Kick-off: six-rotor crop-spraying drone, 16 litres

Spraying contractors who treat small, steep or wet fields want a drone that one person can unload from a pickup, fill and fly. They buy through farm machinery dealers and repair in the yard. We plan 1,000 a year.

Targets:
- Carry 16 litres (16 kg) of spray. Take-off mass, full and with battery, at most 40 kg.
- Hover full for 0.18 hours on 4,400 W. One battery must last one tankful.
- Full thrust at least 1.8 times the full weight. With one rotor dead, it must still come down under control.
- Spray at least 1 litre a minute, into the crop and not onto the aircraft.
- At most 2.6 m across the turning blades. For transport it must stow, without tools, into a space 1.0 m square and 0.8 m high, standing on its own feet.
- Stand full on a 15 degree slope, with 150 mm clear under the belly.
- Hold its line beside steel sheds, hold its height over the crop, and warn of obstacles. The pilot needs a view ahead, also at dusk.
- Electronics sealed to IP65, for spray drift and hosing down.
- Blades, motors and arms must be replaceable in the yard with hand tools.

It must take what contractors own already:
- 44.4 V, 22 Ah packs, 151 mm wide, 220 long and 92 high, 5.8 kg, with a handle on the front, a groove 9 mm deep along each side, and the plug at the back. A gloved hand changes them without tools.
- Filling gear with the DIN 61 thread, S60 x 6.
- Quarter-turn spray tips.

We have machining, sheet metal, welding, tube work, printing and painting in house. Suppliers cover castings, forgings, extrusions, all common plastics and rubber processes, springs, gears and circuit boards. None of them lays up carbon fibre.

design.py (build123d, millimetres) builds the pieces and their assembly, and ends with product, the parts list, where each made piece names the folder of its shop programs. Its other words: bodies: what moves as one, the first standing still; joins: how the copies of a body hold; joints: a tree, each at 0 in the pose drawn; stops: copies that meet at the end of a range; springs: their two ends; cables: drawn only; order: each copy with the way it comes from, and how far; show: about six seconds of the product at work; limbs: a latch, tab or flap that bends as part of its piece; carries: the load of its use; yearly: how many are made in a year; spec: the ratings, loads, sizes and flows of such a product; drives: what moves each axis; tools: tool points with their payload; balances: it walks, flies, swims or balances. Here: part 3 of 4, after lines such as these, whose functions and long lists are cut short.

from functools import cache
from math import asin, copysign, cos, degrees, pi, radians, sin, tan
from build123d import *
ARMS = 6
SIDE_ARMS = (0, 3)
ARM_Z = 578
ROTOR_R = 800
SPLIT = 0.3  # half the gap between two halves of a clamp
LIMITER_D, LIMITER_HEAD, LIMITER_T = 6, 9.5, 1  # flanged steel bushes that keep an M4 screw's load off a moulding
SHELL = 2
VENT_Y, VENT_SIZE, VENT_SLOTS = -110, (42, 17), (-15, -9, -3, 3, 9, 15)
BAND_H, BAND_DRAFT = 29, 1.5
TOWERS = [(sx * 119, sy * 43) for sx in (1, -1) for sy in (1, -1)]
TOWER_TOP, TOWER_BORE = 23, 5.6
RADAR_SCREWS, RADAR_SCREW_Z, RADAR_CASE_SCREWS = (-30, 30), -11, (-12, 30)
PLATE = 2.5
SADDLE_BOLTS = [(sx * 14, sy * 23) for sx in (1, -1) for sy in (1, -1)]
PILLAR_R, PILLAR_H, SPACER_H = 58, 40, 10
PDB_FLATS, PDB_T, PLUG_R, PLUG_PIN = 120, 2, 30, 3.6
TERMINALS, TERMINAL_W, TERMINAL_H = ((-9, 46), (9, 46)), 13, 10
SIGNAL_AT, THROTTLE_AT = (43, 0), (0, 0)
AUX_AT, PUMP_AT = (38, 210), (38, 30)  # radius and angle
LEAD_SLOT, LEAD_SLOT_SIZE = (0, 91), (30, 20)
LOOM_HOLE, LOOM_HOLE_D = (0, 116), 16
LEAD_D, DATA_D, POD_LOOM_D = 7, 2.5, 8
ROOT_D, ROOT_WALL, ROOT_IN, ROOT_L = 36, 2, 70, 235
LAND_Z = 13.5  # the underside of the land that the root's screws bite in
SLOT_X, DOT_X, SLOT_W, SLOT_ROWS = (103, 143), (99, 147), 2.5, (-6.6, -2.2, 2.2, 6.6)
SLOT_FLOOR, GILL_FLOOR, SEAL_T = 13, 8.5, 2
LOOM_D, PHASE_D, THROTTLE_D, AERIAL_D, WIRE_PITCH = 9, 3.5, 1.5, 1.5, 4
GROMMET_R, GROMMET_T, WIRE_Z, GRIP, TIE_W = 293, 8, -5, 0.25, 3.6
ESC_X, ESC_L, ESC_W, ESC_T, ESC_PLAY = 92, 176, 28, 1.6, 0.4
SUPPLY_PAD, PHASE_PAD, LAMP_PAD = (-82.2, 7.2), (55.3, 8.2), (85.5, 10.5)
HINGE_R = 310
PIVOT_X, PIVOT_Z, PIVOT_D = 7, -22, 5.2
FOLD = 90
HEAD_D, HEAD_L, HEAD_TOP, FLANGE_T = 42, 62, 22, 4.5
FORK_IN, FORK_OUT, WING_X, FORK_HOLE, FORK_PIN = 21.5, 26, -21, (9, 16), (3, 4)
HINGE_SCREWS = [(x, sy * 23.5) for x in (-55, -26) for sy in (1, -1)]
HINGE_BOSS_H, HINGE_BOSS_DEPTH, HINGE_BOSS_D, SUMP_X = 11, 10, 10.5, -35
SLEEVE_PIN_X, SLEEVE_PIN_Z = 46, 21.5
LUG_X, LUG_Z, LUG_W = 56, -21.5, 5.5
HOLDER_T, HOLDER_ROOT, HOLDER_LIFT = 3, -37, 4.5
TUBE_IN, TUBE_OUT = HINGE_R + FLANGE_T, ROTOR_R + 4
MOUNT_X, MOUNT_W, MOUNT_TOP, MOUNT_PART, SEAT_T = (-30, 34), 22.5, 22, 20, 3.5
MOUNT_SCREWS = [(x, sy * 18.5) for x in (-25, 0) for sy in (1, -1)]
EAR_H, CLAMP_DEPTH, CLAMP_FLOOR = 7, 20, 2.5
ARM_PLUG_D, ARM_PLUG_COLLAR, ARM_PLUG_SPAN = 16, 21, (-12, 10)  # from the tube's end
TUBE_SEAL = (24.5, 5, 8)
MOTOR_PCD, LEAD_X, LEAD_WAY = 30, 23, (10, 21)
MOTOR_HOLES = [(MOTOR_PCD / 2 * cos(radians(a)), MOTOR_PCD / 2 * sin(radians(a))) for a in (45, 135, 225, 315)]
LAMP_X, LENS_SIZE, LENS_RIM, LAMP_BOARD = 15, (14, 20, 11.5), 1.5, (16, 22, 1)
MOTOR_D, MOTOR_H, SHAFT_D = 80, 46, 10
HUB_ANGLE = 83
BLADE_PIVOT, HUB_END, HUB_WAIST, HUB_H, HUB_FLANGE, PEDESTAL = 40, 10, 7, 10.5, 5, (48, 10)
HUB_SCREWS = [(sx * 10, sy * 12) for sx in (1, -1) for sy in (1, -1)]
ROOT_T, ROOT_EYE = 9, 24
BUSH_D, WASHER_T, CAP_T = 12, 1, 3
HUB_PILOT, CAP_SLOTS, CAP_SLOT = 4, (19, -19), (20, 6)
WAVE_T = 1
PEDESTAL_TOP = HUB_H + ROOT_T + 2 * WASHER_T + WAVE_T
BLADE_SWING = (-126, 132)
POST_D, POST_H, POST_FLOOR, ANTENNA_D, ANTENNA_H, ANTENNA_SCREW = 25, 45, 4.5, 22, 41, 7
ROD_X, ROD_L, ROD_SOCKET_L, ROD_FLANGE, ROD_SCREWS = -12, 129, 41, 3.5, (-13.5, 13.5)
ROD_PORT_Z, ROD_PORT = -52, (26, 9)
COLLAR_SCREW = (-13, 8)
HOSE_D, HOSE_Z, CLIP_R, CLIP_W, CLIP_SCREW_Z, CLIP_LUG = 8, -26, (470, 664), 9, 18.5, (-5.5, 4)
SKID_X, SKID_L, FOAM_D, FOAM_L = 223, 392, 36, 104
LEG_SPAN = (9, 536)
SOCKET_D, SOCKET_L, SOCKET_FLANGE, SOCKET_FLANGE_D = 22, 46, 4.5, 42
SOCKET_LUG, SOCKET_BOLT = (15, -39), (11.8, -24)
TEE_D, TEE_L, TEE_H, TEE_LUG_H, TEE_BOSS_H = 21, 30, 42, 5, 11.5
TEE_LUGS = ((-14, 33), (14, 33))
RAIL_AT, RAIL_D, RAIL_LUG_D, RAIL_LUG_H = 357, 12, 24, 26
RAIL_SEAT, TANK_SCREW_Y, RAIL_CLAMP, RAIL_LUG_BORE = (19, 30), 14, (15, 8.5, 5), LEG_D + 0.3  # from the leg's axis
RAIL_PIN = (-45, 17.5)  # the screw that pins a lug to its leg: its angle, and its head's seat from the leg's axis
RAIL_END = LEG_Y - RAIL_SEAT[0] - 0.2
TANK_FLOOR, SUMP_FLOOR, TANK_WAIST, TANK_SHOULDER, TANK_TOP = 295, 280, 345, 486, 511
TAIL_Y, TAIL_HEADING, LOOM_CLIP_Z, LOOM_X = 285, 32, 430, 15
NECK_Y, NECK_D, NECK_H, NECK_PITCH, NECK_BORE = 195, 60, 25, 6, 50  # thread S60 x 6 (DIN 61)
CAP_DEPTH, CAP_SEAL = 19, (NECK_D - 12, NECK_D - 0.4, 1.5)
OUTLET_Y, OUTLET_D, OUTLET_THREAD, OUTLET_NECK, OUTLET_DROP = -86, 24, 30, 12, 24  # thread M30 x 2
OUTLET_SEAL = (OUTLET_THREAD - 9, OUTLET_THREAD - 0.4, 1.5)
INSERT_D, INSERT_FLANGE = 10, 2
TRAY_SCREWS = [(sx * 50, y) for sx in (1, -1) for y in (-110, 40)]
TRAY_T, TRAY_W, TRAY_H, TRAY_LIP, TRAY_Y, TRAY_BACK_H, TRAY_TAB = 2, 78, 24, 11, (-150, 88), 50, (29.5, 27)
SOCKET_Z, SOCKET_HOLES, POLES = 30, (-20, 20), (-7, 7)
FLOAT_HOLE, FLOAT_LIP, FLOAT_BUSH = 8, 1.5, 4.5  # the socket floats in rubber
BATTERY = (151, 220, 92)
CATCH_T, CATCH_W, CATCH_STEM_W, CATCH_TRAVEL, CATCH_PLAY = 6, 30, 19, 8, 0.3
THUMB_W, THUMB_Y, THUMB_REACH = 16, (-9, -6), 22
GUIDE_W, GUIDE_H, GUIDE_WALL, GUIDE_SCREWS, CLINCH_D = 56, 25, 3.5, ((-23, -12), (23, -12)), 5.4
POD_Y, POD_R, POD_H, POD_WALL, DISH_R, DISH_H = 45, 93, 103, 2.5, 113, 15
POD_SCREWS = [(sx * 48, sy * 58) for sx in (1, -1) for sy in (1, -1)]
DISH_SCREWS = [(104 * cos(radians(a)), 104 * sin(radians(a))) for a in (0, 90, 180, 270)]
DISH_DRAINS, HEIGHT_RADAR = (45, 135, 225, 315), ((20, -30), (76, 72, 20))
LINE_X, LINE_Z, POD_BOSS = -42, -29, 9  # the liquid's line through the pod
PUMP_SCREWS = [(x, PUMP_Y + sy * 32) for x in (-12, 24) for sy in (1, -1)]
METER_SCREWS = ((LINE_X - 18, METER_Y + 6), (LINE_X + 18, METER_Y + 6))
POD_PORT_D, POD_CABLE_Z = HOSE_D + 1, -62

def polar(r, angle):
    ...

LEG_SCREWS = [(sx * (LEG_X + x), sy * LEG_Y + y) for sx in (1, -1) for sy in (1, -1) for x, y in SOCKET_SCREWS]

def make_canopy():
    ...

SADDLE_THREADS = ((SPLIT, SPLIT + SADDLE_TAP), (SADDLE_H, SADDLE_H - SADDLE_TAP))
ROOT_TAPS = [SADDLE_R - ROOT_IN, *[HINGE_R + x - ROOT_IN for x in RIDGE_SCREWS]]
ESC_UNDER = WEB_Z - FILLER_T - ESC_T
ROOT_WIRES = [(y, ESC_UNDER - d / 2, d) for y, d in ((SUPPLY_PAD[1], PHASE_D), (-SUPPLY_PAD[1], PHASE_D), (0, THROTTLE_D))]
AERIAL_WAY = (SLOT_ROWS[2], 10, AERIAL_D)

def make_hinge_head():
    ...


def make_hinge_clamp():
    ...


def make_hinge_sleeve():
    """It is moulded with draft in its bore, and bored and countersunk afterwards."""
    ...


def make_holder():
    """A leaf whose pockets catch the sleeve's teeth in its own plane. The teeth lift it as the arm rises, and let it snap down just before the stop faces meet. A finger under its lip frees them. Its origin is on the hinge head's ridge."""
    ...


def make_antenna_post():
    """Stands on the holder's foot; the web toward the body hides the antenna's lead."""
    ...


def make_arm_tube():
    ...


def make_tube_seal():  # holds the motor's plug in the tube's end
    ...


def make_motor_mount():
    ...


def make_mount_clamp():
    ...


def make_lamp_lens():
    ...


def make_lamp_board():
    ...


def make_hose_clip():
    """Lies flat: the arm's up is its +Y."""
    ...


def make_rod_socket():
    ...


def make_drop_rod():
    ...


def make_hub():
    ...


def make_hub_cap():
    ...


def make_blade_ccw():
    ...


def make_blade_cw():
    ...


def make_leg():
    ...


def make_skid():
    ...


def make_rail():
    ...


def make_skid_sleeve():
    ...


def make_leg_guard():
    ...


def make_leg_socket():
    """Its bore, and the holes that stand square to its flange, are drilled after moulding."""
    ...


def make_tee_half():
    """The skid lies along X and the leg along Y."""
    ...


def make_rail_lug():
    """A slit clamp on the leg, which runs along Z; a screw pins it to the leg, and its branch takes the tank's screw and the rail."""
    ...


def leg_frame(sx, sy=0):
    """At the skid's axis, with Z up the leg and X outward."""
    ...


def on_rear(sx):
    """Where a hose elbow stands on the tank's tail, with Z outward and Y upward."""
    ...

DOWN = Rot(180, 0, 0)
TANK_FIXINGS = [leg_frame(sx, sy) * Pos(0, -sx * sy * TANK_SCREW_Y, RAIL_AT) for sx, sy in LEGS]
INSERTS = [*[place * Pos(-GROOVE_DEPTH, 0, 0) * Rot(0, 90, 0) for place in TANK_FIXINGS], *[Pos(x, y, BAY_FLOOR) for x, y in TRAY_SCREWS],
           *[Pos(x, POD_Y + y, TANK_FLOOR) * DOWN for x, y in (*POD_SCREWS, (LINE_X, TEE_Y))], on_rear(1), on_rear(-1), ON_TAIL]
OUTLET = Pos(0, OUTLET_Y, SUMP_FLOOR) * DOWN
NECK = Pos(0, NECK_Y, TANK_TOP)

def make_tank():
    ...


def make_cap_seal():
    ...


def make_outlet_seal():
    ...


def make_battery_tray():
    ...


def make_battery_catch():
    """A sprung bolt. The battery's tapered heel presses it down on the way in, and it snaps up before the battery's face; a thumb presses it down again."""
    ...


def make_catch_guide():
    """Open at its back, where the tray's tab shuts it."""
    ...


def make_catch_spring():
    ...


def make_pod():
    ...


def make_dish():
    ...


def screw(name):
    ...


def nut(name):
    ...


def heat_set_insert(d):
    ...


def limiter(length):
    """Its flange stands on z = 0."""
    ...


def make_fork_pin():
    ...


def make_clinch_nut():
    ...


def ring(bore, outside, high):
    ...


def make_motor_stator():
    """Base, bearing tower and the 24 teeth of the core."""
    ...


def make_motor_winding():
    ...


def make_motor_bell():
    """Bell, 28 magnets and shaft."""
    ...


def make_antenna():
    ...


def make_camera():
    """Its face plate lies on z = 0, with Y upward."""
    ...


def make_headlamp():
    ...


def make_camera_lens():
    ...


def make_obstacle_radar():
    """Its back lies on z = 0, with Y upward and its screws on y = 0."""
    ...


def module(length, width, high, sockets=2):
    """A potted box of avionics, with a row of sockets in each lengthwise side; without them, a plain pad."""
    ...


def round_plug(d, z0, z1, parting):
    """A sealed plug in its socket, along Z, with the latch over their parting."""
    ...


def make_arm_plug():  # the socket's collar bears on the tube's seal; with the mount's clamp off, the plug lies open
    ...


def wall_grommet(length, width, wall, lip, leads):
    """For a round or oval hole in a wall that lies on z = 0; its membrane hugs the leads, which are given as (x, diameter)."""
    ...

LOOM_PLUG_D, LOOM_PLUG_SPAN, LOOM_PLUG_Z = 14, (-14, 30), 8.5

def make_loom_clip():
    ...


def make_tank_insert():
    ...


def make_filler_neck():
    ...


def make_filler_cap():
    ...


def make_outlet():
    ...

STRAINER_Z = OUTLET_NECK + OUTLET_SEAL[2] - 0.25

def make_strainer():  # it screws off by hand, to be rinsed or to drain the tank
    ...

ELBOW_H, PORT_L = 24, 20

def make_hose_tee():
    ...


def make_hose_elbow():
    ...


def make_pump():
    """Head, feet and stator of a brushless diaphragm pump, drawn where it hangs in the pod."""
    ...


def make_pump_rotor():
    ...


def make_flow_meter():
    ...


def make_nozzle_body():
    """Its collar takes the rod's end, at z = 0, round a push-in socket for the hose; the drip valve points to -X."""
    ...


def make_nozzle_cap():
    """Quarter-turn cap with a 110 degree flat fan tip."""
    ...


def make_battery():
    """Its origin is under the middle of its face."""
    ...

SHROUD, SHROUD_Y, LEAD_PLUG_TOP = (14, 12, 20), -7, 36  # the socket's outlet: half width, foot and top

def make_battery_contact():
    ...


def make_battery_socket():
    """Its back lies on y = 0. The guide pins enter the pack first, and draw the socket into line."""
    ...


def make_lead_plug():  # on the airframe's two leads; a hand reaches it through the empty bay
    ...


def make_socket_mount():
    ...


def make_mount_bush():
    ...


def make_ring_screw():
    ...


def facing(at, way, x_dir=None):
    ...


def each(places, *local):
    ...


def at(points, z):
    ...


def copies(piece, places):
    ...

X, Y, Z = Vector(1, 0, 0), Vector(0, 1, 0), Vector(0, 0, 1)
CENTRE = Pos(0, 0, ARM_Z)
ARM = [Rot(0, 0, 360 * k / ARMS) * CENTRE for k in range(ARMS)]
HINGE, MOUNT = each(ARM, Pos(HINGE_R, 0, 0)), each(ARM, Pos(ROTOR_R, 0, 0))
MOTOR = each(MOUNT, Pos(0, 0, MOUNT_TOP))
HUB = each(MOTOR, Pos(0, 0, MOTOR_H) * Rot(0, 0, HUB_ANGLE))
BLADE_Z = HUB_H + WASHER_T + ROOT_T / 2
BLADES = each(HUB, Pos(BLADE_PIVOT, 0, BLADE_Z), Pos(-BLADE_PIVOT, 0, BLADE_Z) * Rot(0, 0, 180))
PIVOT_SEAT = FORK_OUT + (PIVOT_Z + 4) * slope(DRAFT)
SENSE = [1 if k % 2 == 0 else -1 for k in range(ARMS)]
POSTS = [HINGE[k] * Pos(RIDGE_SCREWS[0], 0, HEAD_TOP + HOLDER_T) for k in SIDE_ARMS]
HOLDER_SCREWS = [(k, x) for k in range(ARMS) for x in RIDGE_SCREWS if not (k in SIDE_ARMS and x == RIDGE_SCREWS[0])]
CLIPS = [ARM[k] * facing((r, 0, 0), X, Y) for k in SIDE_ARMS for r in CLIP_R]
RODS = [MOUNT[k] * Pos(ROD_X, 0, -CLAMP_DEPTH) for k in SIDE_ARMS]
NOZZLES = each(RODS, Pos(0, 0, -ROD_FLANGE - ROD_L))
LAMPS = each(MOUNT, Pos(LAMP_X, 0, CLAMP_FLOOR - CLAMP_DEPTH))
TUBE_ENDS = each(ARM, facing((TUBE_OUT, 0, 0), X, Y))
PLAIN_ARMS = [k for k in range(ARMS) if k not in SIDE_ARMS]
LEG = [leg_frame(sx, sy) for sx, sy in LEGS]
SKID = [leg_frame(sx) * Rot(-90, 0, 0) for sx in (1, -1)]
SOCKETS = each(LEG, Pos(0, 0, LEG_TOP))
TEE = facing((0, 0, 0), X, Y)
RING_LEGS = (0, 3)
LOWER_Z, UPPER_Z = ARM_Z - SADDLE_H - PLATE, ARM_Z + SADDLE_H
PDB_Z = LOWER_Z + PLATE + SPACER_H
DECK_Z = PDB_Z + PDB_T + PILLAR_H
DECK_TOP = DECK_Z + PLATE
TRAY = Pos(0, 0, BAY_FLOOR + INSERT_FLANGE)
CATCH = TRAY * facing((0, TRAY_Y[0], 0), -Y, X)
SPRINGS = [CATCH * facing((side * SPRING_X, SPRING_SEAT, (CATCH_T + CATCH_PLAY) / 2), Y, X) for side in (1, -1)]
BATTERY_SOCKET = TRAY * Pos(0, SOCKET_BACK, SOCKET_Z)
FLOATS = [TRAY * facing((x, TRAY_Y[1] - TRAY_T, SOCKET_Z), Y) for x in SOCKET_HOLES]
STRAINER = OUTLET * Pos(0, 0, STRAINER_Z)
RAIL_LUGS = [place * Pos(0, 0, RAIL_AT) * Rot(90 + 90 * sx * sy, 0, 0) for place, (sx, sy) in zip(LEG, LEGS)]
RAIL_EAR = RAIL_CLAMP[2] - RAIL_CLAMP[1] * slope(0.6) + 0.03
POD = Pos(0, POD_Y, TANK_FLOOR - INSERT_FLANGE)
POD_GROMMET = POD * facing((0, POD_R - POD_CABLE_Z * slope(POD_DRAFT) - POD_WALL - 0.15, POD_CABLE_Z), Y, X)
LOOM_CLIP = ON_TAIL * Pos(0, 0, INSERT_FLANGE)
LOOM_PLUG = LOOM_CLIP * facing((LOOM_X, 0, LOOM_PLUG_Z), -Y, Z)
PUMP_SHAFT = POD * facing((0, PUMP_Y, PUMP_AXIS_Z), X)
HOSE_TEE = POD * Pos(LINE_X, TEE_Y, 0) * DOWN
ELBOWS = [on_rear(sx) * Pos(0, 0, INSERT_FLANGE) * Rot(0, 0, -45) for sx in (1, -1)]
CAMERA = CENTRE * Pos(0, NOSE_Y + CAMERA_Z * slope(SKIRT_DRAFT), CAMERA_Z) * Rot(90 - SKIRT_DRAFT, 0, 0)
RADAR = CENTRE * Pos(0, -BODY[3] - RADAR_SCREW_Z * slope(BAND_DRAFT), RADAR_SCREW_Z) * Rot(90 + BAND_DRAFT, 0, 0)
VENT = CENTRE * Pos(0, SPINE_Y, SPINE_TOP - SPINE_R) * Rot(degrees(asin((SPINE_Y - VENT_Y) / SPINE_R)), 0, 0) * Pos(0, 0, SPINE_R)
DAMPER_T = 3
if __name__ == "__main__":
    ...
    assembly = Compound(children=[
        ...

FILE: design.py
        *copies(wall_grommet(LOOM_HOLE_D, LOOM_HOLE_D, PLATE, 2, [(0, POD_LOOM_D)]), [*[Pos(*LOOM_HOLE, z) for z in (LOWER_Z, ARM_Z - BAND_H)], POD_GROMMET]),  # Loom grommet
        RADAR * make_obstacle_radar(),  # Obstacle radar-1
        *copies(screw("ISO7380 M3x10"), [RADAR * Pos(x, 0, -3.18) * DOWN for x in RADAR_SCREWS]),  # Radar screw
        CENTRE * make_canopy(),  # Canopy-1
        *copies(heat_set_insert(4), each(at(TOWERS, ARM_Z + TOWER_TOP), DOWN)),  # Canopy insert
        *copies(screw("ISO4762 M4x60"), each(at(TOWERS, ARM_Z - BAND_H), DOWN)),  # Canopy screw
        CAMERA * make_camera(),  # Camera-1
        *copies(make_headlamp(), [CAMERA * Pos(x, 0, 0.6) for x in (-31, 31)]),  # Headlamp
        CAMERA * Pos(0, 0, 0.6) * make_camera_lens(),  # Camera lens-1
        VENT * module(*VENT_SIZE, 0.6, 0),  # Vent mesh-1
        *copies(make_hinge_head(), HINGE),  # Hinge head
        *copies(make_fork_pin(), each(HINGE, *[facing((FORK_HOLE[0], side * FORK_OUT, FORK_HOLE[1]), Y * -side) for side in (1, -1)])),  # Fork pin
        *copies(make_hinge_clamp(), HINGE),  # Hinge clamp
        *copies(screw("ISO4762 M4x20"), each(each(HINGE, *at(HINGE_SCREWS, -HINGE_BOSS_DEPTH)), DOWN)),  # Hinge screw
        *copies(make_holder(), each(HINGE, Pos(0, 0, HEAD_TOP))),  # Holder
        *copies(screw("ISO10642 M3x12"), [HINGE[k] * Pos(x, 0, HEAD_TOP + HOLDER_T) for k, x in HOLDER_SCREWS]),  # Holder screw
        *copies(make_antenna_post(), POSTS),  # Antenna post
        *copies(screw("ISO7380 M3x16"), each(POSTS, Pos(0, 0, POST_FLOOR))),  # Post screw
        *copies(make_antenna(), each(POSTS, Pos(0, 0, POST_H))),  # Antenna
        *copies(screw("ISO7380 M3x8"), each(POSTS, *[facing((0, side * 12.1, POST_H - ANTENNA_SCREW), Y * side) for side in (1, -1)])),  # Antenna screw
        *copies(screw("ISO7380 M5x60"), each(HINGE, facing((PIVOT_X, -PIVOT_SEAT, PIVOT_Z), -Y))),  # Pivot bolt
        *copies(nut("ISO10511 M5"), each(HINGE, facing((PIVOT_X, PIVOT_SEAT, PIVOT_Z), Y))),  # Pivot nut
        *copies(make_hinge_sleeve(), HINGE),  # Hinge sleeve
        *copies(screw("TAPPING 2.9x13"), each(HINGE, Pos(SLEEVE_PIN_X, 0, SLEEVE_PIN_Z))),  # Sleeve pin screw
        *copies(screw("ISO4762 M3x16"), each(HINGE, facing((LUG_X, -LUG_W + 0.06, LUG_Z), -Y))),  # Sleeve screw
        *copies(nut("ISO10511 M3"), each(HINGE, facing((LUG_X, LUG_W - 0.06, LUG_Z), Y, X))),  # Sleeve nut
        *copies(make_arm_tube(), each(ARM, Pos(TUBE_IN, 0, 0))),  # Arm tube

        *copies(make_tube_seal(), each(TUBE_ENDS, Pos(0, 0, -TUBE_SEAL[2]))),  # Tube seal
        *copies(make_arm_plug(), TUBE_ENDS),  # Arm plug
        *copies(make_hose_clip(), CLIPS),  # Hose clip
        *copies(screw("TAPPING 2.2x9.5"), each(CLIPS, facing((CLIP_LUG[1], CLIP_SCREW_Z, 0), X))),  # Clip screw
        *copies(make_motor_mount(), MOUNT),  # Motor mount
        *copies(make_mount_clamp(), MOUNT),  # Mount clamp
        *copies(heat_set_insert(3), each(each(MOUNT, *at(MOUNT_SCREWS, SPLIT)), DOWN)),  # Mount insert
        *copies(screw("ISO4762 M3x16"), each(each(MOUNT, *at(MOUNT_SCREWS, -EAR_H)), DOWN)),  # Mount screw
        *copies(make_lamp_lens(), LAMPS),  # Lamp lens
        *copies(make_lamp_board(), each(LAMPS, Pos(0, 0, LENS_RIM + LAMP_BOARD[2]) * DOWN)),  # Lamp board
        *copies(make_motor_stator(), MOTOR),  # Motor stator
        *copies(make_motor_winding(), MOTOR),  # Motor winding
        *copies(ring(SHAFT_D + 0.04, 22, 6), each(MOTOR, Pos(0, 0, 3), Pos(0, 0, 32))),  # Motor bearing
        *copies(make_motor_bell(), each(MOTOR, Rot(0, 0, HUB_ANGLE))),  # Motor bell
        *copies(limiter(SEAT_T), each(each(MOTOR, *at(MOTOR_HOLES, -SEAT_T)), DOWN)),  # Motor bush
        *copies(screw("ISO4762 M4x12"), each(each(MOTOR, *at(MOTOR_HOLES, -SEAT_T - LIMITER_T)), DOWN)),  # Motor screw
        *copies(make_hub(), HUB),  # Hub
        *copies(screw("ISO4762 M3x10"), each(HUB, *at(HUB_SCREWS, HUB_FLANGE))),  # Hub screw
        *copies(make_hub_cap(), each(HUB, Pos(0, 0, PEDESTAL_TOP))),  # Hub cap
        *copies(screw("ISO7380 M4x12"), each(HUB, Pos(0, 0, PEDESTAL_TOP + CAP_T))),  # Cap screw
        *copies(screw("ISO7380 M5x25"), each(BLADES, Pos(0, 0, ROOT_T / 2 + WASHER_T + WAVE_T + CAP_T))),  # Blade bolt
        *copies(ring(BUSH_D + 0.4, 19, WAVE_T), each(BLADES, Pos(0, 0, ROOT_T / 2 + WASHER_T))),  # Blade spring
        *copies(ring(5.2, BUSH_D, PEDESTAL_TOP - HUB_H), each(BLADES, Pos(0, 0, HUB_H - BLADE_Z))),  # Blade bush
        *copies(ring(BUSH_D + 0.4, 20, WASHER_T), each(BLADES, Pos(0, 0, -ROOT_T / 2 - WASHER_T), Pos(0, 0, ROOT_T / 2))),  # Blade washer
        *copies(make_blade_ccw(), [place for n, place in enumerate(BLADES) if SENSE[n // 2] > 0]),  # Blade CCW
        *copies(make_blade_cw(), [place for n, place in enumerate(BLADES) if SENSE[n // 2] < 0]),  # Blade CW
        *copies(make_rod_socket(), RODS),  # Rod socket
        *copies(screw("TAPPING 2.9x9.5"), each(RODS, *[Pos(x, 0, -ROD_FLANGE) * DOWN for x in ROD_SCREWS])),  # Rod screw
        *copies(make_drop_rod(), each(RODS, Pos(0, 0, -ROD_FLANGE))),  # Drop rod
        *copies(make_nozzle_body(), NOZZLES),  # Nozzle body
        *copies(screw("ISO4762 M3x8"), each(NOZZLES, facing((COLLAR_SCREW[0], -4, COLLAR_SCREW[1]), -Y))),  # Collar screw
        *copies(make_nozzle_cap(), each(NOZZLES, Pos(0, 0, -35))),  # Nozzle cap
        *copies(make_leg_socket(), SOCKETS),  # Leg socket
        *copies(limiter(SOCKET_FLANGE + LOWER_Z + BAND_H - ARM_Z), each(at(LEG_SCREWS, ARM_Z - BAND_H - SOCKET_FLANGE), DOWN)),  # Socket bush
        *copies(screw("ISO4762 M4x25"), each(at(LEG_SCREWS, ARM_Z - BAND_H - SOCKET_FLANGE - LIMITER_T), DOWN)),  # Socket screw
        *copies(nut("ISO10511 M4"), at(LEG_SCREWS, LOWER_Z + PLATE)),  # Socket nut
        *copies(screw("ISO4762 M3x16"), each(SOCKETS, facing((SOCKET_LUG[0], -4.62, SOCKET_LUG[1]), -Y))),  # Leg screw
        *copies(nut("ISO10511 M3"), each(SOCKETS, facing((SOCKET_LUG[0], 4.62, SOCKET_LUG[1]), Y, Z))),  # Leg nut
        *copies(screw("ISO4762 M3x30"), each(SOCKETS, facing((0, -SOCKET_BOLT[0], SOCKET_BOLT[1]), -Y))),  # Leg bolt
        *copies(nut("ISO10511 M3"), each(SOCKETS, facing((0, *SOCKET_BOLT), Y, Z))),  # Leg bolt nut
        *copies(make_leg(), each(LEG, Pos(0, 0, LEG_SPAN[0]))),  # Leg
        *copies(make_leg_guard(), each(LEG, Pos(0, 0, RAIL_AT + RAIL_LUG_H / 2))),  # Leg guard
        *copies(make_rail_lug(), RAIL_LUGS),  # Rail lug
        *copies(screw("ISO4762 M3x16"), each(RAIL_LUGS, *[facing((RAIL_CLAMP[0], -RAIL_EAR, side * RAIL_CLAMP[1]), -Y) for side in (1, -1)])),  # Lug screw
        *copies(nut("ISO10511 M3"), each(RAIL_LUGS, *[facing((RAIL_CLAMP[0], RAIL_EAR, side * RAIL_CLAMP[1]), Y, Z) for side in (1, -1)])),  # Lug nut
        *copies(screw("TAPPING 2.9x13"), each(RAIL_LUGS, Rot(0, 0, RAIL_PIN[0]) * facing((RAIL_PIN[1], 0, 0), X))),  # Lug pin screw
        *copies(make_rail(), [leg_frame(sx) * facing((0, -RAIL_END, RAIL_AT), Y) for sx in (1, -1)]),  # Rail
        *copies(make_skid(), SKID),  # Skid
        *copies(make_tee_half(), each(LEG, TEE, Rot(0, 0, 180) * TEE)),  # Tee half
        *copies(screw("ISO4762 M3x16"), each(each(LEG, TEE), *at(TEE_LUGS, TEE_LUG_H))),  # Tee screw
        *copies(screw("ISO4762 M3x30"), each(LEG, TEE * Pos(0, 0, TEE_BOSS_H))),  # Skid screw
        *copies(nut("ISO10511 M3"), each(each(LEG, TEE), *each(at(TEE_LUGS, -TEE_LUG_H), DOWN * Rot(0, 0, 90)), Pos(0, 0, -TEE_BOSS_H) * DOWN)),  # Tee nut
        *copies(make_skid_sleeve(), each(SKID, Pos(0, 0, -SKID_L / 2), Pos(0, 0, SKID_L / 2 - FOAM_L))),  # Skid sleeve
        make_tank(),  # Tank-1
        *copies(make_tank_insert(), INSERTS),  # Tank insert
        *copies(screw("ISO7380 M5x30"), [place * facing((RAIL_LUG_D / 2, 0, 0), X) for n, place in enumerate(TANK_FIXINGS) if n not in RING_LEGS]),  # Tank screw
        *copies(make_ring_screw(), [TANK_FIXINGS[n] * facing((RAIL_LUG_D / 2, 0, 0), X, Z) for n in RING_LEGS]),  # Ring screw
        NECK * make_filler_neck(),  # Filler neck-1
        NECK * Pos(0, 0, NECK_H) * make_cap_seal(),  # Cap seal-1
        NECK * Pos(0, 0, NECK_H + CAP_SEAL[2] - 0.25) * make_filler_cap(),  # Filler cap-1
        OUTLET * make_outlet(),  # Outlet-1
        OUTLET * Pos(0, 0, OUTLET_NECK) * make_outlet_seal(),  # Outlet seal-1
        STRAINER * make_strainer(),  # Strainer-1
        HOSE_TEE * make_hose_tee(),  # Hose tee-1
        *copies(make_hose_elbow(), ELBOWS),  # Hose elbow
        LOOM_CLIP * make_loom_clip(),  # Loom clip-1
        LOOM_CLIP * Pos(0, 0, 1.5) * screw("ISO7380 M5x10"),  # Loom screw-1
        LOOM_PLUG * round_plug(LOOM_PLUG_D, *LOOM_PLUG_SPAN, 12),  # Loom plug-1
        TRAY * make_battery_tray(),  # Battery tray-1
        *copies(screw("ISO7380 M5x10"), each([TRAY], *at(TRAY_SCREWS, TRAY_T))),  # Tray screw
        BATTERY_SOCKET * make_battery_socket(),  # Battery socket-1
        *copies(make_battery_contact(), [BATTERY_SOCKET * Pos(x, 0, 0) for x in POLES]),  # Battery contact
        *copies(make_socket_mount(), FLOATS),  # Socket mount
        *copies(make_mount_bush(), FLOATS),  # Socket mount bush
        *copies(screw("ISO7380 M3x12"), each(FLOATS, Pos(0, 0, TRAY_T + FLOAT_LIP + 1))),  # Battery socket screw
        BATTERY_SOCKET * make_lead_plug(),  # Lead plug-1
        CATCH * make_catch_guide(),  # Catch guide-1
        *copies(make_catch_spring(), SPRINGS),  # Catch spring
        CATCH * make_battery_catch(),  # Battery catch-1
        *copies(screw("ISO7380 M4x10"), each([CATCH], *at(GUIDE_SCREWS, GUIDE_WALL))),  # Catch screw
        *copies(make_clinch_nut(), each(each([CATCH], *at(GUIDE_SCREWS, -TRAY_T)), DOWN)),  # Catch nut
        TRAY * Pos(0, TRAY_Y[0], TRAY_T) * make_battery(),  # Battery-1
        POD * make_pod(),  # Pod-1
        *copies(screw("ISO7380 M5x10"), each(each([POD], *at(POD_SCREWS, -POD_WALL)), DOWN)),  # Pod screw
        POD * make_pump(),  # Pump-1
        PUMP_SHAFT * make_pump_rotor(),  # Pump rotor-1
        POD * make_flow_meter(),  # Flow meter-1
        *copies(screw("TAPPING 2.9x9.5"), each(each([POD], *at((*PUMP_SCREWS, *METER_SCREWS), -POD_BOSS - 3)), DOWN)),  # Pump screw
        POD * Pos(0, 0, -POD_H) * make_dish(),  # Dish-1
        POD * Pos(*HEIGHT_RADAR[0], -POD_H - DISH_H + SHELL) * module(*HEIGHT_RADAR[1], 0),  # Height radar-1
        *copies(screw("TAPPING 2.9x9.5"), each(each([POD], *at(DISH_SCREWS, -POD_H - 2.5)), DOWN)),  # Dish screw
    ])


# The product


def made(name, material, finish, **more):
    return {name: {"folder": name.lower().replace(" ", "_"), "material": material, "finish": finish, **more}}


def bought(name, what, finish, grams, material="ABS", **more):
    return {name: {"bought": what, "finish": finish, "grams": grams, "material": material, **more}}


def standard(sizes):
    return {name: {"bought": size, "finish": "blackened steel", "material": "stainless steel 304"} for size, names in sizes.items() for name in names}


def thread(d, a, b, male=False, pitch=None):
    return {"male": male, "d": d, "pitch": pitch or {3: 0.5, 4: 0.7, 5: 0.8, 6: 1}[d], "from": list(a), "to": list(b)}


def named(piece, k=0, each_has=1):
    """The copies of a piece that belong to the k-th arm, leg or side."""
    return [f"{piece}-{k * each_has + n + 1}" for n in range(each_has)]


def one(piece, k=0):
    return f"{piece}-{k + 1}"


def point(place, *local):
    return [round(v, 2) for v in (place * Pos(*local)).position]


def way(place, *local):
    return [round(v, 4) for v in ((place * Pos(*local)).position - place.position).normalized()]


def put(names, place, local, travel):
    return {"put": [names] if isinstance(names, str) else names, "from": way(place, *local), "travel": travel}


def group(name, first, *steps):
    return {"group": name, "steps": [{"put": [first] if isinstance(first, str) else first}, *steps]}


def cable(d, finish, *stations):
    return {"d": d, "finish": finish, "through": [[body, point(place, *spot), way(place, *heading)] for body, place, spot, heading in stations]}


def run(body, place, *stations):
    return [(body, place, spot, heading) for spot, heading in stations]


WORLD = Pos(0, 0, 0)
BLACK, PAINT, CARBON, WHITE, GREEN = "#1d1d1f plastic", "#1f1f21 paint", "#303033 paint", "#f2f2f0 plastic", "#2aa32e plastic"
MOTOR_NAME = "brushless outrunner motor 7220, 110 rpm/V, 44.4 V, 55 A peak, IPX6"
PUMP_NAME = "diaphragm pump with brushless motor and driver, 44.4 V 150 W, 5 L/min, with a bypass valve that opens at 3.5 bar, IP67"
CAMERA_NAME = "FPV camera with two LED lamps, 12 V 6 W, IP67"
SOCKET_NAME = "anti-spark blind-mate battery socket 60 V 150 A, 330 A peak, with guide pins and two data pins"
NOZZLE_NAME = "spray nozzle with 8 mm push-in inlet, drip valve, quarter-turn cap and flat fan tip 110-015"
SEAM_NAME = "self-adhesive closed-cell foam strip 2 x 1.5"
RING, SIDES, CORNERS = range(ARMS), range(2), range(4)
BLADE_NAMES = [one("Blade CCW" if SENSE[n // 2] > 0 else "Blade CW", n // 4 * 2 + n % 2) for n in range(2 * ARMS)]
TANK_SCREWS = [one("Ring screw", RING_LEGS.index(n)) if n in RING_LEGS else one("Tank screw", n - 1) for n in CORNERS]
ROOT_SEALS = [one("Side root seal", SIDE_ARMS.index(k)) if k in SIDE_ARMS else one("Root seal", PLAIN_ARMS.index(k)) for k in RING]
SEAM_SEALS = [*named("Corner seal", 0, 4), *named("End seal", 0, 2)]

pieces = {
    **made("Canopy", "ABS", WHITE), **made("Band", "ABS", "#2a7cc4 plastic"),
    **made("Lower plate", "aluminium 7075-T6", "black anodised"), **made("Upper plate", "aluminium 7075-T6", "black anodised"), **made("Deck", "phenolic laminate", BLACK),
    **made("Saddle", "aluminium 6063-T6", "aluminium", threads=[thread(4, (x, y, mouth), (x, y, end)) for x, y in SADDLE_BOLTS for mouth, end in SADDLE_THREADS]), **made("Saddle cap", "aluminium 6063-T6", "aluminium"),
    **made("Arm root", "aluminium 6061-T6", "aluminium", threads=[thread(3, (x, 0, ROOT_D / 2), (x, 0, LAND_Z)) for x in ROOT_TAPS]),
    **made("Root seal", "rubber EPDM", "black rubber"), **made("Side root seal", "rubber EPDM", "black rubber"), **made("Grommet", "rubber EPDM", "black rubber"), **made("Tube seal", "rubber EPDM", "black rubber"),
    **made("Port seal", "silicone", "#dcdcda plastic"),
    **made("Controller board", "FR4", "green"), **made("Distribution board", "FR4", "black"), **made("Lamp board", "FR4", "white"),
    **made("Hinge head", "aluminium A380", PAINT, threads=[thread(4, (x, y, SPLIT), (x, y, HINGE_BOSS_H)) for x, y in HINGE_SCREWS]),
    **made("Hinge clamp", "aluminium A380", PAINT), **made("Hinge sleeve", "PA6-GF30", BLACK), **made("Holder", "acetal (POM)", "#333335 plastic"),
    **made("Antenna post", "ABS", BLACK), **made("Arm tube", "aluminium 7075-T6", CARBON), **made("Hose clip", "PA6", BLACK),
    **made("Motor mount", "PA6-GF30", WHITE), **made("Mount clamp", "PA6-GF30", WHITE), **made("Lamp lens", "PC", GREEN),
    **made("Hub", "aluminium 6061-T6", PAINT, threads=[thread(4, (0, 0, PEDESTAL_TOP), (0, 0, HUB_PILOT)), *[thread(5, (x, 0, HUB_H), (x, 0, 0)) for x in (BLADE_PIVOT, -BLADE_PIVOT)]]),
    **made("Hub cap", "aluminium 6061-T6", PAINT), **made("Blade CCW", "PA6-GF30", "#3c3c3f plastic"), **made("Blade CW", "PA6-GF30", "#3c3c3f plastic"),
    **made("Rod socket", "ABS", BLACK), **made("Drop rod", "aluminium 6061-T6", CARBON),
    **made("Leg socket", "PA6-GF30", BLACK), **made("Rail lug", "PA6-GF30", BLACK), **made("Tee half", "ABS", BLACK),
    **made("Leg", "aluminium 7075-T6", CARBON), **made("Skid", "aluminium 7075-T6", CARBON), **made("Rail", "aluminium 6061-T6", CARBON),
    **made("Leg guard", "rubber EPDM", "black rubber"), **made("Skid sleeve", "foam", "#2c2c2e plastic"),
    **made("Tank", "HDPE", "#ededeb plastic"), **made("Cap seal", "silicone", "white plastic"), **made("Outlet seal", "silicone", "white plastic"),
    **made("Battery tray", "aluminium 5052-H32", PAINT), **made("Battery catch", "PA6-GF30", BLACK), **made("Catch guide", "PA6-GF30", BLACK), **made("Catch spring", "stainless steel 304", "stainless steel"),
    **made("Pod", "ABS", BLACK), **made("Dish", "ABS", BLACK),
    **bought("Motor stator", MOTOR_NAME, "#242426 paint", 215, "steel", threads=[thread(4, (x, y, 0), (x, y, 8)) for x, y in MOTOR_HOLES]),
    **bought("Motor winding", MOTOR_NAME, "copper", 110, "copper"), **bought("Motor bearing", MOTOR_NAME, "steel", 9, "steel"),
    **bought("Motor bell", MOTOR_NAME, PAINT, 190, "aluminium", threads=[thread(3, (x, y, MOTOR_H), (x, y, 39.5)) for x, y in HUB_SCREWS]),
    **bought("Pump", PUMP_NAME, BLACK, 320, "PA6-GF30"), **bought("Pump rotor", PUMP_NAME, "#242426 paint", 68, "steel"),
    **bought("Flow meter", "turbine flow meter 5 V, 0.3 to 6 L/min", BLACK, 30, "acetal (POM)"),
    **bought("Outlet", "spin-weld tank outlet M30 x 2", "#ededeb plastic", 6, "HDPE", threads=[thread(OUTLET_THREAD, (0, 0, OUTLET_NECK), (0, 0, 3), True, 2)]),
    **bought("Strainer", "screw-in suction strainer M30 x 2, 100 mesh, with swivelling 8 mm push-in elbow", BLACK, 16, "PP", threads=[thread(OUTLET_THREAD, (0, 0, -OUTLET_SEAL[2]), (0, 0, 3 - STRAINER_Z), False, 2)]),
    **bought("Filler neck", "spin-weld filler neck DIN 61", "#ededeb plastic", 24, "HDPE", threads=[thread(NECK_D, (0, 0, NECK_H), (0, 0, 5), True, NECK_PITCH)]),
    **bought("Filler cap", "vented screw cap DIN 61", BLACK, 18, "PP", threads=[thread(NECK_D, (0, 0, -CAP_SEAL[2]), (0, 0, -CAP_DEPTH), False, NECK_PITCH)]),
    **bought("Tank insert", "spin-weld boss with closed M5 insert", "#ededeb plastic", 3, "HDPE", threads=[thread(5, (0, 0, INSERT_FLANGE), (0, 0, -9))]),
    **bought("Hose tee", "push-in tee for 8 mm hose, on a stud", BLACK, 14, "PBT-GF30", threads=[thread(5, (0, 0, 0), (0, 0, -8), True)]),
    **bought("Hose elbow", "push-in elbow for 8 mm hose, on a stud", BLACK, 11, "PBT-GF30", threads=[thread(5, (0, 0, 0), (0, 0, -8), True)]),
    **bought("Nozzle body", NOZZLE_NAME, BLACK, 26, "PA6", threads=[thread(3, (COLLAR_SCREW[0], 0.5, COLLAR_SCREW[1]), (COLLAR_SCREW[0], 4, COLLAR_SCREW[1]))]), **bought("Nozzle cap", NOZZLE_NAME, GREEN, 6, "PA6"),
    **bought("Battery", "12S lithium battery pack 44.4 V 22 Ah 20C in a hard case, with protection board, fuse, thermistor, charge gauge, and a plug with two poles and a data line", "#3a3a3c plastic", 5800),
    **bought("Battery socket", SOCKET_NAME, BLACK, 27, "PA6-GF30 V0", threads=[thread(3, (x, 0, 0), (x, -9, 0)) for x in SOCKET_HOLES]),
    **bought("Battery contact", SOCKET_NAME, "brass", 9, "brass"), **bought("Lead plug", "keyed and latched plug 60 V 150 A, 330 A peak, with two data pins", BLACK, 22, "PA6-GF30 V0"),
    **bought("Socket mount", "rubber mounting grommet 8 x 4.5, for a wall of 2", "black rubber", 0.4, "rubber EPDM"), **bought("Socket mount bush", "flanged spacer 4.5 x 3.2 x 5", "stainless steel", 0.8, "stainless steel 304"),
    **bought("Arm plug", "keyed and latched plug and socket, 3 x 60 A and 2 x 3 A, IP67", BLACK, 14, "PA6"), **bought("Loom plug", "keyed and latched plug and socket, 2 x 10 A and 10 x 2 A, IP67", BLACK, 14, "PA6"),
    **bought("Loom tie", "cable tie 3.6", BLACK, 0.2, "PA6"), **bought("Gap filler", "two-part thermal gap filler, 2 W/mK, injected", "#9aa4b0 plastic", 7, "silicone"),
    **bought("Corner seal", SEAM_NAME, "#dcdcda plastic", 0.2, "foam"), **bought("End seal", SEAM_NAME, "#dcdcda plastic", 0.2, "foam"),
    **bought("Lead grommet", "oval membrane grommet 30 x 20, for walls of 2 to 2.5", "black rubber", 2, "rubber EPDM"), **bought("Loom grommet", "membrane grommet 16, for walls of 2 to 2.5", "black rubber", 1, "rubber EPDM"), **bought("Loom clip", "P-clip 14, M5", BLACK, 1, "PA6"),
    **bought("Blade bush", "anodised spacer 12 x 5.2 x 12", "aluminium", 3, "aluminium"),
    **bought("Motor bush", "flanged compression limiter 6 x 4.2 x 3.5", "stainless steel", 0.8, "stainless steel 304"), **bought("Socket bush", "flanged compression limiter 6 x 4.2 x 11", "stainless steel", 1.7, "stainless steel 304"),
    **bought("Blade washer", "nylon shim 12.4 x 20 x 1", "black plastic", 0.2, "PA6"),
    **bought("Drive plug", "XT60 socket and plug, 60 A", "yellow plastic", 7, "PA6"), **bought("Ring terminal", "ring terminal M6 for 16 mm2", "tin", 5, "copper"),
    **bought("Power terminal", "press-fit power terminal M6, 24 pins, 250 A, 350 A peak", "tin", 14, "brass", threads=[thread(6, (0, 0, TERMINAL_H), (0, 0, 0.5))]),
    **bought("Flight controller", "flight controller with gyroscopes, accelerometers and compass, 5 V 3 W", "#2b2b2e paint", 90, "aluminium"),
    **bought("Power module", "power module 60 V to 12 V 3 A and 5 V 3 A, fused", "#2b2b2e paint", 40, "aluminium"),
    **bought("Satellite receiver", "dual-antenna RTK receiver 5 V 1.5 W", "#2b2b2e paint", 40, "aluminium"), **bought("Radio receiver", "radio and video link with built-in antennas, 12 V 2 W", BLACK, 20),
    **bought("Damping pad", "self-adhesive damping foam 3 mm", "#555555 plastic", 2, "foam"), **bought("Vent mesh", "self-adhesive vent membrane 42 x 17", "#bdbdbd plastic", 1, "PET"),
    **bought("Antenna", "helical satellite antenna 3.3 V", BLACK, 20, threads=[thread(3, (0, side * 9.55, -ANTENNA_SCREW), (0, 0, -ANTENNA_SCREW)) for side in (1, -1)]),
    **bought("Camera", CAMERA_NAME, "#111113 plastic", 38), **bought("Headlamp", CAMERA_NAME, "chrome", 1), **bought("Camera lens", CAMERA_NAME, "#4a4e58 plastic", 1, "glass"),
    **bought("Obstacle radar", "obstacle radar 24 GHz, 12 V 2 W, IP67", "#161618 plastic", 95, threads=[thread(3, (x, 0, 0), (x, 0, 8)) for x in RADAR_SCREWS]),
    **bought("Height radar", "height radar 24 GHz, 12 V 2 W, with moulded-in lead, IP67", BLACK, 90),
    **bought("Board spacer", "spacer 6 x 3.2 x 10", "black plastic", 0.2, "PA6"),
    **bought("Pillar", "hexagon standoff M3 x 40, tapped at both ends", "aluminium", 3, "aluminium", threads=[thread(3, (0, 0, 0), (0, 0, 12)), thread(3, (0, 0, PILLAR_H), (0, 0, PILLAR_H - 12))]),
    **bought("Blade spring", "wave spring washer 12.4 x 19, free height 2, 120 N at 1", "blackened steel", 0.3, "stainless spring steel 301"),
    **bought("Ring screw", "pull-ring thumb screw M5 x 30", "stainless steel", 12, "stainless steel 304", threads=[thread(5, (0, 0, 0), (0, 0, -30), True)]),
    "Canopy insert": {"bought": "INSERT M4x8", "finish": "brass"}, "Mount insert": {"bought": "INSERT M3x8", "finish": "brass"},
    "Fork pin": {"bought": "ISO2338 3x4", "finish": "stainless steel", "material": "stainless steel 304"},
    # Machine screws without a lock nut have a thread-locking patch, which their names can't say
    **standard({
        "ISO7380 M3x8": ["Antenna screw"], "ISO7380 M3x12": ["Battery socket screw"], "ISO7380 M3x10": ["Root screw", "Deck screw", "Radar screw"], "ISO7380 M3x16": ["Post screw"], "ISO7380 M3x20": ["Pillar screw"],
        "ISO7380 M4x10": ["Saddle screw", "Catch screw"], "ISO7380 M4x12": ["Cap screw"], "ISO4762 M4x20": ["Hinge screw"], "ISO4762 M4x30": ["Frame bolt"], "ISO4762 M4x60": ["Canopy screw"],
        "ISO7380 M5x10": ["Tray screw", "Pod screw", "Loom screw"], "ISO7380 M5x25": ["Blade bolt"], "ISO7380 M5x30": ["Tank screw"],
        "ISO7380 M5x60": ["Pivot bolt"], "ISO7380 M6x10": ["Terminal screw"], "ISO10642 M3x12": ["Holder screw"],
        "ISO4762 M3x8": ["Collar screw"], "ISO4762 M3x10": ["Hub screw"], "ISO4762 M3x16": ["Sleeve screw", "Leg screw", "Tee screw", "Lug screw", "Mount screw"], "ISO4762 M3x30": ["Skid screw", "Leg bolt"], "ISO4762 M4x12": ["Motor screw"], "ISO4762 M4x25": ["Socket screw"],
        "TAPPING 2.2x9.5": ["Clip screw"], "TAPPING 2.9x9.5": ["Rod screw", "Pump screw", "Dish screw"], "TAPPING 2.9x13": ["Sleeve pin screw", "Lug pin screw"],
        "ISO10511 M3": ["Sleeve nut", "Leg nut", "Leg bolt nut", "Tee nut", "Lug nut"], "ISO10511 M4": ["Socket nut"], "CLINCH M4": ["Catch nut"], "ISO10511 M5": ["Pivot nut"],
        "DIN137 M6": ["Terminal washer"]}),
}


def sprayer_parts(k):
    """What hangs on a side arm."""
    if k not in SIDE_ARMS:
        return []
    s = SIDE_ARMS.index(k)
    return [*named("Hose clip", s, 2), *named("Clip screw", s, 2), *named("Rod screw", s, 2), *[one(piece, s) for piece in ("Rod socket", "Drop rod", "Nozzle body", "Nozzle cap", "Collar screw")]]


ARM_PARTS = {"Hinge sleeve": 1, "Sleeve pin screw": 1, "Sleeve screw": 1, "Sleeve nut": 1, "Arm tube": 1, "Motor mount": 1, "Mount clamp": 1, "Mount screw": 4,
             "Lamp lens": 1, "Lamp board": 1, "Motor stator": 1, "Motor winding": 1, "Motor bearing": 2, "Motor screw": 4, "Motor bush": 4, "Mount insert": 4, "Tube seal": 1, "Arm plug": 1}
ROTOR_PARTS = {"Motor bell": 1, "Hub": 1, "Hub screw": 4, "Hub cap": 1, "Cap screw": 1, "Blade bolt": 2, "Blade washer": 4, "Blade spring": 2, "Blade bush": 2}
bodies = {
    "frame": ["Lower plate-1"],
    **{f"arm {k + 1}": [name for piece, n in ARM_PARTS.items() for name in named(piece, k, n)] + sprayer_parts(k) for k in RING},
    **{f"rotor {k + 1}": [name for piece, n in ROTOR_PARTS.items() for name in named(piece, k, n)] for k in RING},
    **{f"blade {n + 1}": [name] for n, name in enumerate(BLADE_NAMES)},
    "pump rotor": ["Pump rotor-1"], "catch": ["Battery catch-1"], "battery": ["Battery-1"],
}

joins = [
    *[join for k in RING for join in (
        [one("Saddle", k), one("Arm root", k), "clamp"], [one("Saddle cap", k), one("Arm root", k), "clamp"], [ROOT_SEALS[k], one("Arm root", k), "glue"], [one("Grommet", k), one("Arm root", k), "glue"], [one("Port seal", k), one("Arm root", k), "press"],
        [one("Gap filler", k), one("Controller board", k), "glue"], [one("Gap filler", k), one("Arm root", k), "glue"], [one("Drive plug", k), "Distribution board-1", "solder"],
        [one("Tube seal", k), one("Arm tube", k), "glue"], [one("Arm plug", k), one("Tube seal", k), "press"], *[[dowel, one("Hinge head", k), "press"] for dowel in named("Fork pin", k, 2)],
        [one("Hinge head", k), one("Arm root", k), "clamp"], [one("Hinge clamp", k), one("Arm root", k), "clamp"], [one("Hinge sleeve", k), one("Arm tube", k), "clamp"],
        [one("Motor mount", k), one("Arm tube", k), "clamp"], [one("Mount clamp", k), one("Arm tube", k), "clamp"],
        [one("Lamp lens", k), one("Mount clamp", k), "glue"], [one("Lamp board", k), one("Lamp lens", k), "glue"])],
    *[join for s in SIDES for join in (
        *[[clip, one("Arm tube", SIDE_ARMS[s]), "clamp"] for clip in named("Hose clip", s, 2)], [one("Drop rod", s), one("Rod socket", s), "glue"], [one("Nozzle body", s), one("Drop rod", s), "clamp"])],
    *[join for n in CORNERS for join in (
        [one("Leg socket", n), one("Leg", n), "clamp"], [one("Leg guard", n), one("Leg", n), "press"], [one("Rail lug", n), one("Leg", n), "clamp"], [one("Skid sleeve", n), one("Skid", n // 2), "press"],
        *[[half, one("Leg", n), "clamp"] for half in named("Tee half", n, 2)])],
    *[[insert, "Tank-1", "weld"] for insert in (*named("Tank insert", 0, len(INSERTS)), "Outlet-1", "Filler neck-1")],
    *[[f"{box}-1", "Deck-1", "glue"] for box in ("Damping pad", "Power module", "Satellite receiver", "Radio receiver")],  # by foam tape
    ["Flight controller-1", "Damping pad-1", "glue"], ["Camera-1", "Canopy-1", "glue"], ["Vent mesh-1", "Canopy-1", "glue"], ["Height radar-1", "Dish-1", "glue"],  # by sealing tape
    *[[strip, "Band-1", "glue"] for strip in SEAM_SEALS], ["Loom grommet-3", "Pod-1", "snap"], ["Loom plug-1", "Loom clip-1", "clamp"], ["Lead plug-1", "Battery socket-1", "snap"],
    *[join for s in SIDES for join in ([one("Catch nut", s), "Battery tray-1", "press"], [one("Socket mount", s), "Battery tray-1", "snap"], [one("Power terminal", s), "Distribution board-1", "press"])],
    *[[one(grommet, n), wall, "snap"] for grommet in ("Lead grommet", "Loom grommet") for n, wall in enumerate(("Lower plate-1", "Band-1"))],
    *[[insert, "Canopy-1", "press"] for insert in named("Canopy insert", 0, len(TOWERS))],  # knurled, and pressed in hot
    *[[insert, one("Motor mount", k), "press"] for k in RING for insert in named("Mount insert", k, len(MOUNT_SCREWS))],  # likewise
]

joints = [
    *[{"name": f"fold {k + 1}", "type": "hinge", "on": "frame", "moves": f"arm {k + 1}", "at": point(HINGE[k], PIVOT_X, 0, PIVOT_Z), "axis": way(HINGE[k], *Y), "range": [0, FOLD],
       "after": {f"holder {k + 1}": HOLDER_LIFT}, "holds_by": [f"holder {k + 1}", one("Hinge sleeve", k)]} for k in RING],
    *[{"name": f"rotor {k + 1}", "type": "hinge", "on": f"arm {k + 1}", "moves": f"rotor {k + 1}", "at": point(MOTOR[k], 0, 0, MOTOR_H / 2), "axis": [0, 0, SENSE[k]]} for k in RING],
    *[{"name": f"blade {n + 1}", "type": "hinge", "on": f"rotor {n // 2 + 1}", "moves": f"blade {n + 1}", "at": point(place, 0, 0, 0), "axis": [0, 0, SENSE[n // 2]], "range": list(BLADE_SWING),
       "holds_by": [one("Blade washer", 2 * n + 1), BLADE_NAMES[n]]} for n, place in enumerate(BLADES)],
    {"name": "pump", "type": "hinge", "on": "frame", "moves": "pump rotor", "at": point(PUMP_SHAFT, 0, 0, 30), "axis": [1, 0, 0]},
    {"name": "catch", "type": "slide", "on": "frame", "moves": "catch", "at": point(CATCH, 0, THUMB_Y[1], CATCH_T / 2), "axis": [0, 0, -1], "range": [0, CATCH_TRAVEL]},
    {"name": "battery", "type": "slide", "on": "frame", "moves": "battery", "at": point(TRAY, 0, 0, TRAY_H), "axis": [0, -1, 0], "range": [0, BATTERY[1]], "comes_out": True,
     "after": {"catch": CATCH_TRAVEL}, "holds_by": ["Battery catch-1", "Battery-1"]},
]

# Rails: 44.4 V from the battery, 100 A in hover and 330 A at most, through its socket, the lead plug and two 16 mm2 leads to the distribution board's terminals.
#   44.4 V, 55 A each: six XT60 plugs to the controller boards; each drives its motor, sensorless, through three phase wires,
#   cuts its bridge off at 59 A, and throttles back when its thermistor is hot.
#   44.4 V, 3.4 A, fused on the distribution board: the pump's own driver. 44.4 V, 1 A, fused there too: the power module.
#   12 V from each controller board, 25 mA, behind a resistor that holds a short to 120 mA: the lamp under its motor.
#   12 V, 3 A from the power module, by a lead to each: camera, obstacle radar, height radar, radio.
#   5 V, 3 A from the power module, by way of the flight controller: satellite receiver with its two antennas, flow meter.
#   The flight controller sends throttle pulses to the controller boards and the pump, and reads the meter, radars and receivers;
#   the battery tells it current, charge and temperature by its data line. The camera's video goes straight to the radio.
#   All leads of the pod run in one loom, with a plug on the tank's tail.
#   There are no brakes, encoders or stop button: the radio disarms the drives, and drawing the battery isolates them.
RED, DARK, HOSE = "red rubber", "black rubber", "#e6e6e6 plastic"
ESC_MID = ROOT_IN + ESC_X
PDB_TOP = PDB_Z + PDB_T
PLUG_TOP = PDB_TOP + 22 - ARM_Z
FC_Z, BOX_Z = DECK_TOP + DAMPER_T + 8, DECK_TOP + 8
HOSE_SAG = ((((205, 110, 410), (0.7, -1, 0.2)), ((325, 0, 490), (1, -0.25, 0.7))), (((-176, 130, 412), (-0.5, -1, 0.4)), ((-300, 20, 512), (-1, -0.35, 0.5))))
COIL_FROM, COIL_R, COIL_PITCH, COIL_TURNS = 390, 7, 90, 4  # the loom is set in a coil in the tube: it gives the 31 mm that folding takes, and draws them back
LOOM_FROM = GROMMET_R - 18


def arm_cables(k):
    arm, place = f"arm {k + 1}", ARM[k]
    coil = [((COIL_FROM + COIL_PITCH * angle / 360, *polar(COIL_R, angle - 90)), (COIL_PITCH / (2 * pi), *polar(COIL_R, angle))) for angle in range(0, 360 * COIL_TURNS + 1, 90)]
    plug_back, plug_front = [TUBE_OUT + end - ROTOR_R for end in ARM_PLUG_SPAN]
    *supply, (_, signal_z, _) = ROOT_WIRES
    into_bay = lambda y, z: (((ROOT_IN - SEAL_T - 2, y, z), X), ((ESC_MID + SUPPLY_PAD[0], y, z), X))
    return [
        *[cable(d, colour, *run("frame", place, ((PLUG_R, pole, PLUG_TOP), Z), ((PLUG_R + 12, pole, PLUG_TOP + 12), X), ((PLUG_R + 24, y, PLUG_TOP - 1), -Z), *into_bay(y, z)))
          for (y, z, d), pole, colour in zip(supply, (PLUG_PIN, -PLUG_PIN), (RED, DARK))],
        cable(THROTTLE_D, WHITE, *run("frame", place, ((*SIGNAL_AT, PDB_TOP - ARM_Z + 4), Z), ((SIGNAL_AT[0] + 8, 0, PDB_TOP - ARM_Z + 12), X), *into_bay(0, signal_z))),
        *[cable(PHASE_D, DARK, *run("frame", place, ((ESC_MID + PHASE_PAD[0], side * PHASE_PAD[1], ESC_UNDER - PHASE_D / 2), (1, 0, -0.3)), ((LOOM_FROM, 2 * side, WIRE_Z - 1.5 + 2.5 * abs(side)), X))) for side in (-1, 0, 1)],
        cable(2, RED, *run("frame", place, ((ESC_MID + LAMP_PAD[0], -LAMP_PAD[1], ESC_UNDER - 0.9), (1, 0.2, -0.3)), ((LOOM_FROM, -2.5, WIRE_Z - 2), X))),
        cable(LOOM_D, DARK, *run("frame", place, ((LOOM_FROM, 0, WIRE_Z), X), ((GROMMET_R + GROMMET_T / 2, 0, WIRE_Z), X)), *run(arm, place, ((HINGE_R + 22, 0, 1), X), *coil), *run(arm, MOUNT[k], ((plug_back - 12, 0, 0), X), ((plug_back, 0, 0), X))),
        *[cable(PHASE_D, DARK, *run(arm, MOUNT[k], ((plug_front, y, 2), X), ((LEAD_X + 1.5, y, 14), Z), ((LEAD_X, y, MOUNT_TOP + 10), Z))) for y in (-WIRE_PITCH, 0, WIRE_PITCH)],
        cable(2, RED, *run(arm, MOUNT[k], ((plug_front, 0, -1.5), X), ((plug_front + 6.5, 0, -8), -Z), ((LAMP_X, 0, CLAMP_FLOOR - CLAMP_DEPTH + LENS_RIM + LAMP_BOARD[2]), (-1, 0, -0.5)))),
    ]


def hose(s):
    k, sx, jut = SIDE_ARMS[s], 1 - 2 * s, PORT_L * cos(radians(45))
    arm, place, elbow = f"arm {k + 1}", ARM[k], on_rear(sx) * Pos(0, 0, INSERT_FLANGE + ELBOW_H)
    return [
        cable(HOSE_D, HOSE, *run("frame", HOSE_TEE, ((sx * PORT_L, 0, -LINE_Z), X * sx)), *run("frame", WORLD, ((LINE_X + sx * 58, 205, 272), (0.6 if sx > 0 else 0, 1, 0.15)), ((sx * 92, 258, 315), (0.5 if sx > 0 else 0, 0.25, 1))), *run("frame", elbow, ((sx * jut, -jut, 0), (-sx, 1, 0)))),
        cable(HOSE_D, HOSE, *run("frame", elbow, ((-sx * jut, -jut, 0), (-sx, -1, 0))), *run("frame", WORLD, HOSE_SAG[s][0]), *run(arm, WORLD, HOSE_SAG[s][1]),
              *run(arm, place, ((CLIP_R[0] - 12, 0, HOSE_Z), X), ((CLIP_R[0] + 12, 0, HOSE_Z), X), ((CLIP_R[1] - 12, 0, HOSE_Z), X), ((CLIP_R[1] + 25, 0, HOSE_Z), X)),
              *run(arm, RODS[s], ((-7, 0, ROD_PORT_Z - ROD_FLANGE), (1, 0, -1.2)), ((0, 0, ROD_PORT_Z - 28), -Z), ((0, 0, 2 - ROD_FLANGE - ROD_L), -Z))),
    ]


def aerial(s):
    """From an antenna, down its post, and along the root's air channel to the satellite receiver."""
    (y, z, d), sy = AERIAL_WAY, 1 - 2 * s
    return cable(d, DARK, *run("frame", POSTS[s], ((0, 0, POST_H - 14), -Z), ((-11, 0, 15), (-1, 0, -1)), ((-14, 0, 2), -Z), ((-20, 0, -5.4), -X)),
                 *run("frame", ARM[SIDE_ARMS[s]], ((ROOT_IN + SLOT_X[1] + 1, y, 19), -X), ((ROOT_IN + SLOT_X[1] - 24, y, z), -X), ((ROOT_IN - 3, y, z), -X), ((58, 12, 22), (-1, 1.5, 0.6))),
                 *run("frame", WORLD, ((sy * 11, sy * 45, DECK_Z), Z), ((36, sy * 42, DECK_TOP + 26 * s + 8), (1, -0.3 * sy, 0)), ((46, sy * 20, DECK_TOP + 7), Y * -sy)))


def loom(d, finish, *stations):
    return cable(d, finish, *run("frame", WORLD, *stations))


LOOM_HEAD, LOOM_TAIL = LOWER_Z + 10, 72  # where the pod's loom branches: its height in the body, and its y in the pod


def into_loom(d, finish, x, *stations):
    return loom(d, finish, *stations, ((x, LOOM_HOLE[1], LOOM_HEAD), -Z))


def from_flight(x):
    return [((x, 35, FC_Z), Y), ((x, 88, FC_Z), Y), ((x / 2, LOOM_HOLE[1] - 2, UPPER_Z), (0, 0.2, -1))]


def out_of_loom(d, finish, x, *stations):
    return cable(d, finish, *run("frame", POD, ((x, LOOM_TAIL, POD_CABLE_Z), -Y), *stations))


def through_slot(x):
    """From the lead plug up into the body."""
    return [*run("frame", BATTERY_SOCKET, ((x, SHROUD_Y, LEAD_PLUG_TOP), Z)), *run("frame", WORLD, ((x, LEAD_SLOT[1], ARM_Z - BAND_H - 4), Z), ((x, LEAD_SLOT[1], LOWER_Z + 1), Z))]


cables = [
    *[aerial(s) for s in SIDES],
    loom(3, DARK, ((0, -35, FC_Z), -Y), ((0, -48, DECK_Z), -Z), ((*THROTTLE_AT, PDB_TOP + 4), -Z)),
    loom(3, RED, ((*polar(*AUX_AT), PDB_TOP), Z), ((-24, -38, DECK_Z - 13), (1, -0.5, 0.3)), ((-10, -45, DECK_Z + 2), Z), ((-26, -54, DECK_TOP + 14), -X), ((-50, -36, DECK_TOP + 9), Y), ((-50, -19, BOX_Z), Y)),
    loom(2.5, DARK, ((-50, 19, BOX_Z), Y), ((-35, 52, FC_Z - 1), X), ((-20, 35, FC_Z), -Y)),
    loom(2.5, DARK, ((57, -20, DECK_TOP + 7), -Y), ((39, -54, FC_Z - 2), -X), ((21, -35, FC_Z), Y)),
    loom(2, DARK, ((19, 35, FC_Z), Y), ((20, 53, DECK_TOP + 7), Y)),
    loom(2, RED, ((-55, 19, BOX_Z), Y), ((-36, 72, FC_Z + 5), (1, 0.8, 0)), ((8, 92, FC_Z + 4), X), ((20, 79, DECK_TOP + 7), -Y)),
    cable(2.5, DARK, *run("frame", CAMERA, ((8, 0, -18), -Z)), *run("frame", WORLD, ((14, -70, FC_Z + 4), Y), ((14, -35, FC_Z), Y))),
    cable(2, RED, *run("frame", CAMERA, ((-16, 0, -18), -Z)), *run("frame", WORLD, ((-56, -55, FC_Z + 2), (-0.3, 1, -0.1)), ((-56, -19, BOX_Z), Y))),
    cable(2, DARK, *run("frame", CAMERA, ((18, 0, -18), -Z)), *run("frame", WORLD, ((32, -45, FC_Z + 14), Y), ((32, 20, FC_Z + 8), Y), ((32, 53, DECK_TOP + 7), Y))),
    cable(2.5, DARK, *run("frame", RADAR, ((1.3, 0, 0), -Z)), *run("frame", WORLD, ((1.3, -126, ARM_Z + RADAR_SCREW_Z), Y), ((1.3, -113, ARM_Z + 5), Z), ((-4, -108, FC_Z - 12), Z), ((-7, -85, FC_Z + 1), Y), ((-7, -35, FC_Z), Y))),
    cable(2, RED, *run("frame", RADAR, ((-1.3, 0, 0), -Z)), *run("frame", WORLD, ((-1.3, -126, ARM_Z + RADAR_SCREW_Z), Y), ((-2, -113, ARM_Z + 5), Z), ((-9, -108, FC_Z - 12), Z), ((-34, -86, FC_Z), (-1, 0.7, 0)), ((-61, -45, BOX_Z), Y), ((-61, -19, BOX_Z), Y))),
    into_loom(4, RED, 0, ((*polar(*PUMP_AT), PDB_TOP), Z), ((24, 40, UPPER_Z - 4), (-0.7, 1, 0)), ((6, 76, UPPER_Z - 5), (-0.3, 1, 0)), ((4, 100, UPPER_Z - 8), (0, 1, -0.5))),
    *[into_loom(d, finish, x / 4, *from_flight(x)) for d, finish, x in ((2, DARK, -10), (2, DARK, -6), (1.5, WHITE, 4))],
    into_loom(2, RED, -2, ((-60, 19, BOX_Z), Y), ((-38, 82, FC_Z), (1, 1, 0)), ((-8, 112, UPPER_Z + 4), (0.3, 0.3, -1))),
    cable(POD_LOOM_D, DARK, *run("frame", WORLD, ((*LOOM_HOLE, LOOM_HEAD), -Z), ((*LOOM_HOLE, LOWER_Z - 9), -Z), ((48, 165, TANK_TOP + 8), (0.3, 1, 0)), ((28, TAIL_Y - 22, TANK_TOP + 10), (-0.3, 1, -0.1)), ((17, TAIL_Y + 8, TANK_TOP - 24), (0, 0.1, -1))),
          *run("frame", LOOM_PLUG, ((0, 0, LOOM_PLUG_SPAN[1]), -Z))),
    cable(POD_LOOM_D, DARK, *run("frame", LOOM_PLUG, ((0, 0, LOOM_PLUG_SPAN[0]), -Z)), *run("frame", WORLD, ((10, TAIL_Y + 8, 320), (0, -0.3, -1))), *run("frame", POD, ((0, 115, POD_CABLE_Z), -Y), ((0, LOOM_TAIL, POD_CABLE_Z), -Y))),
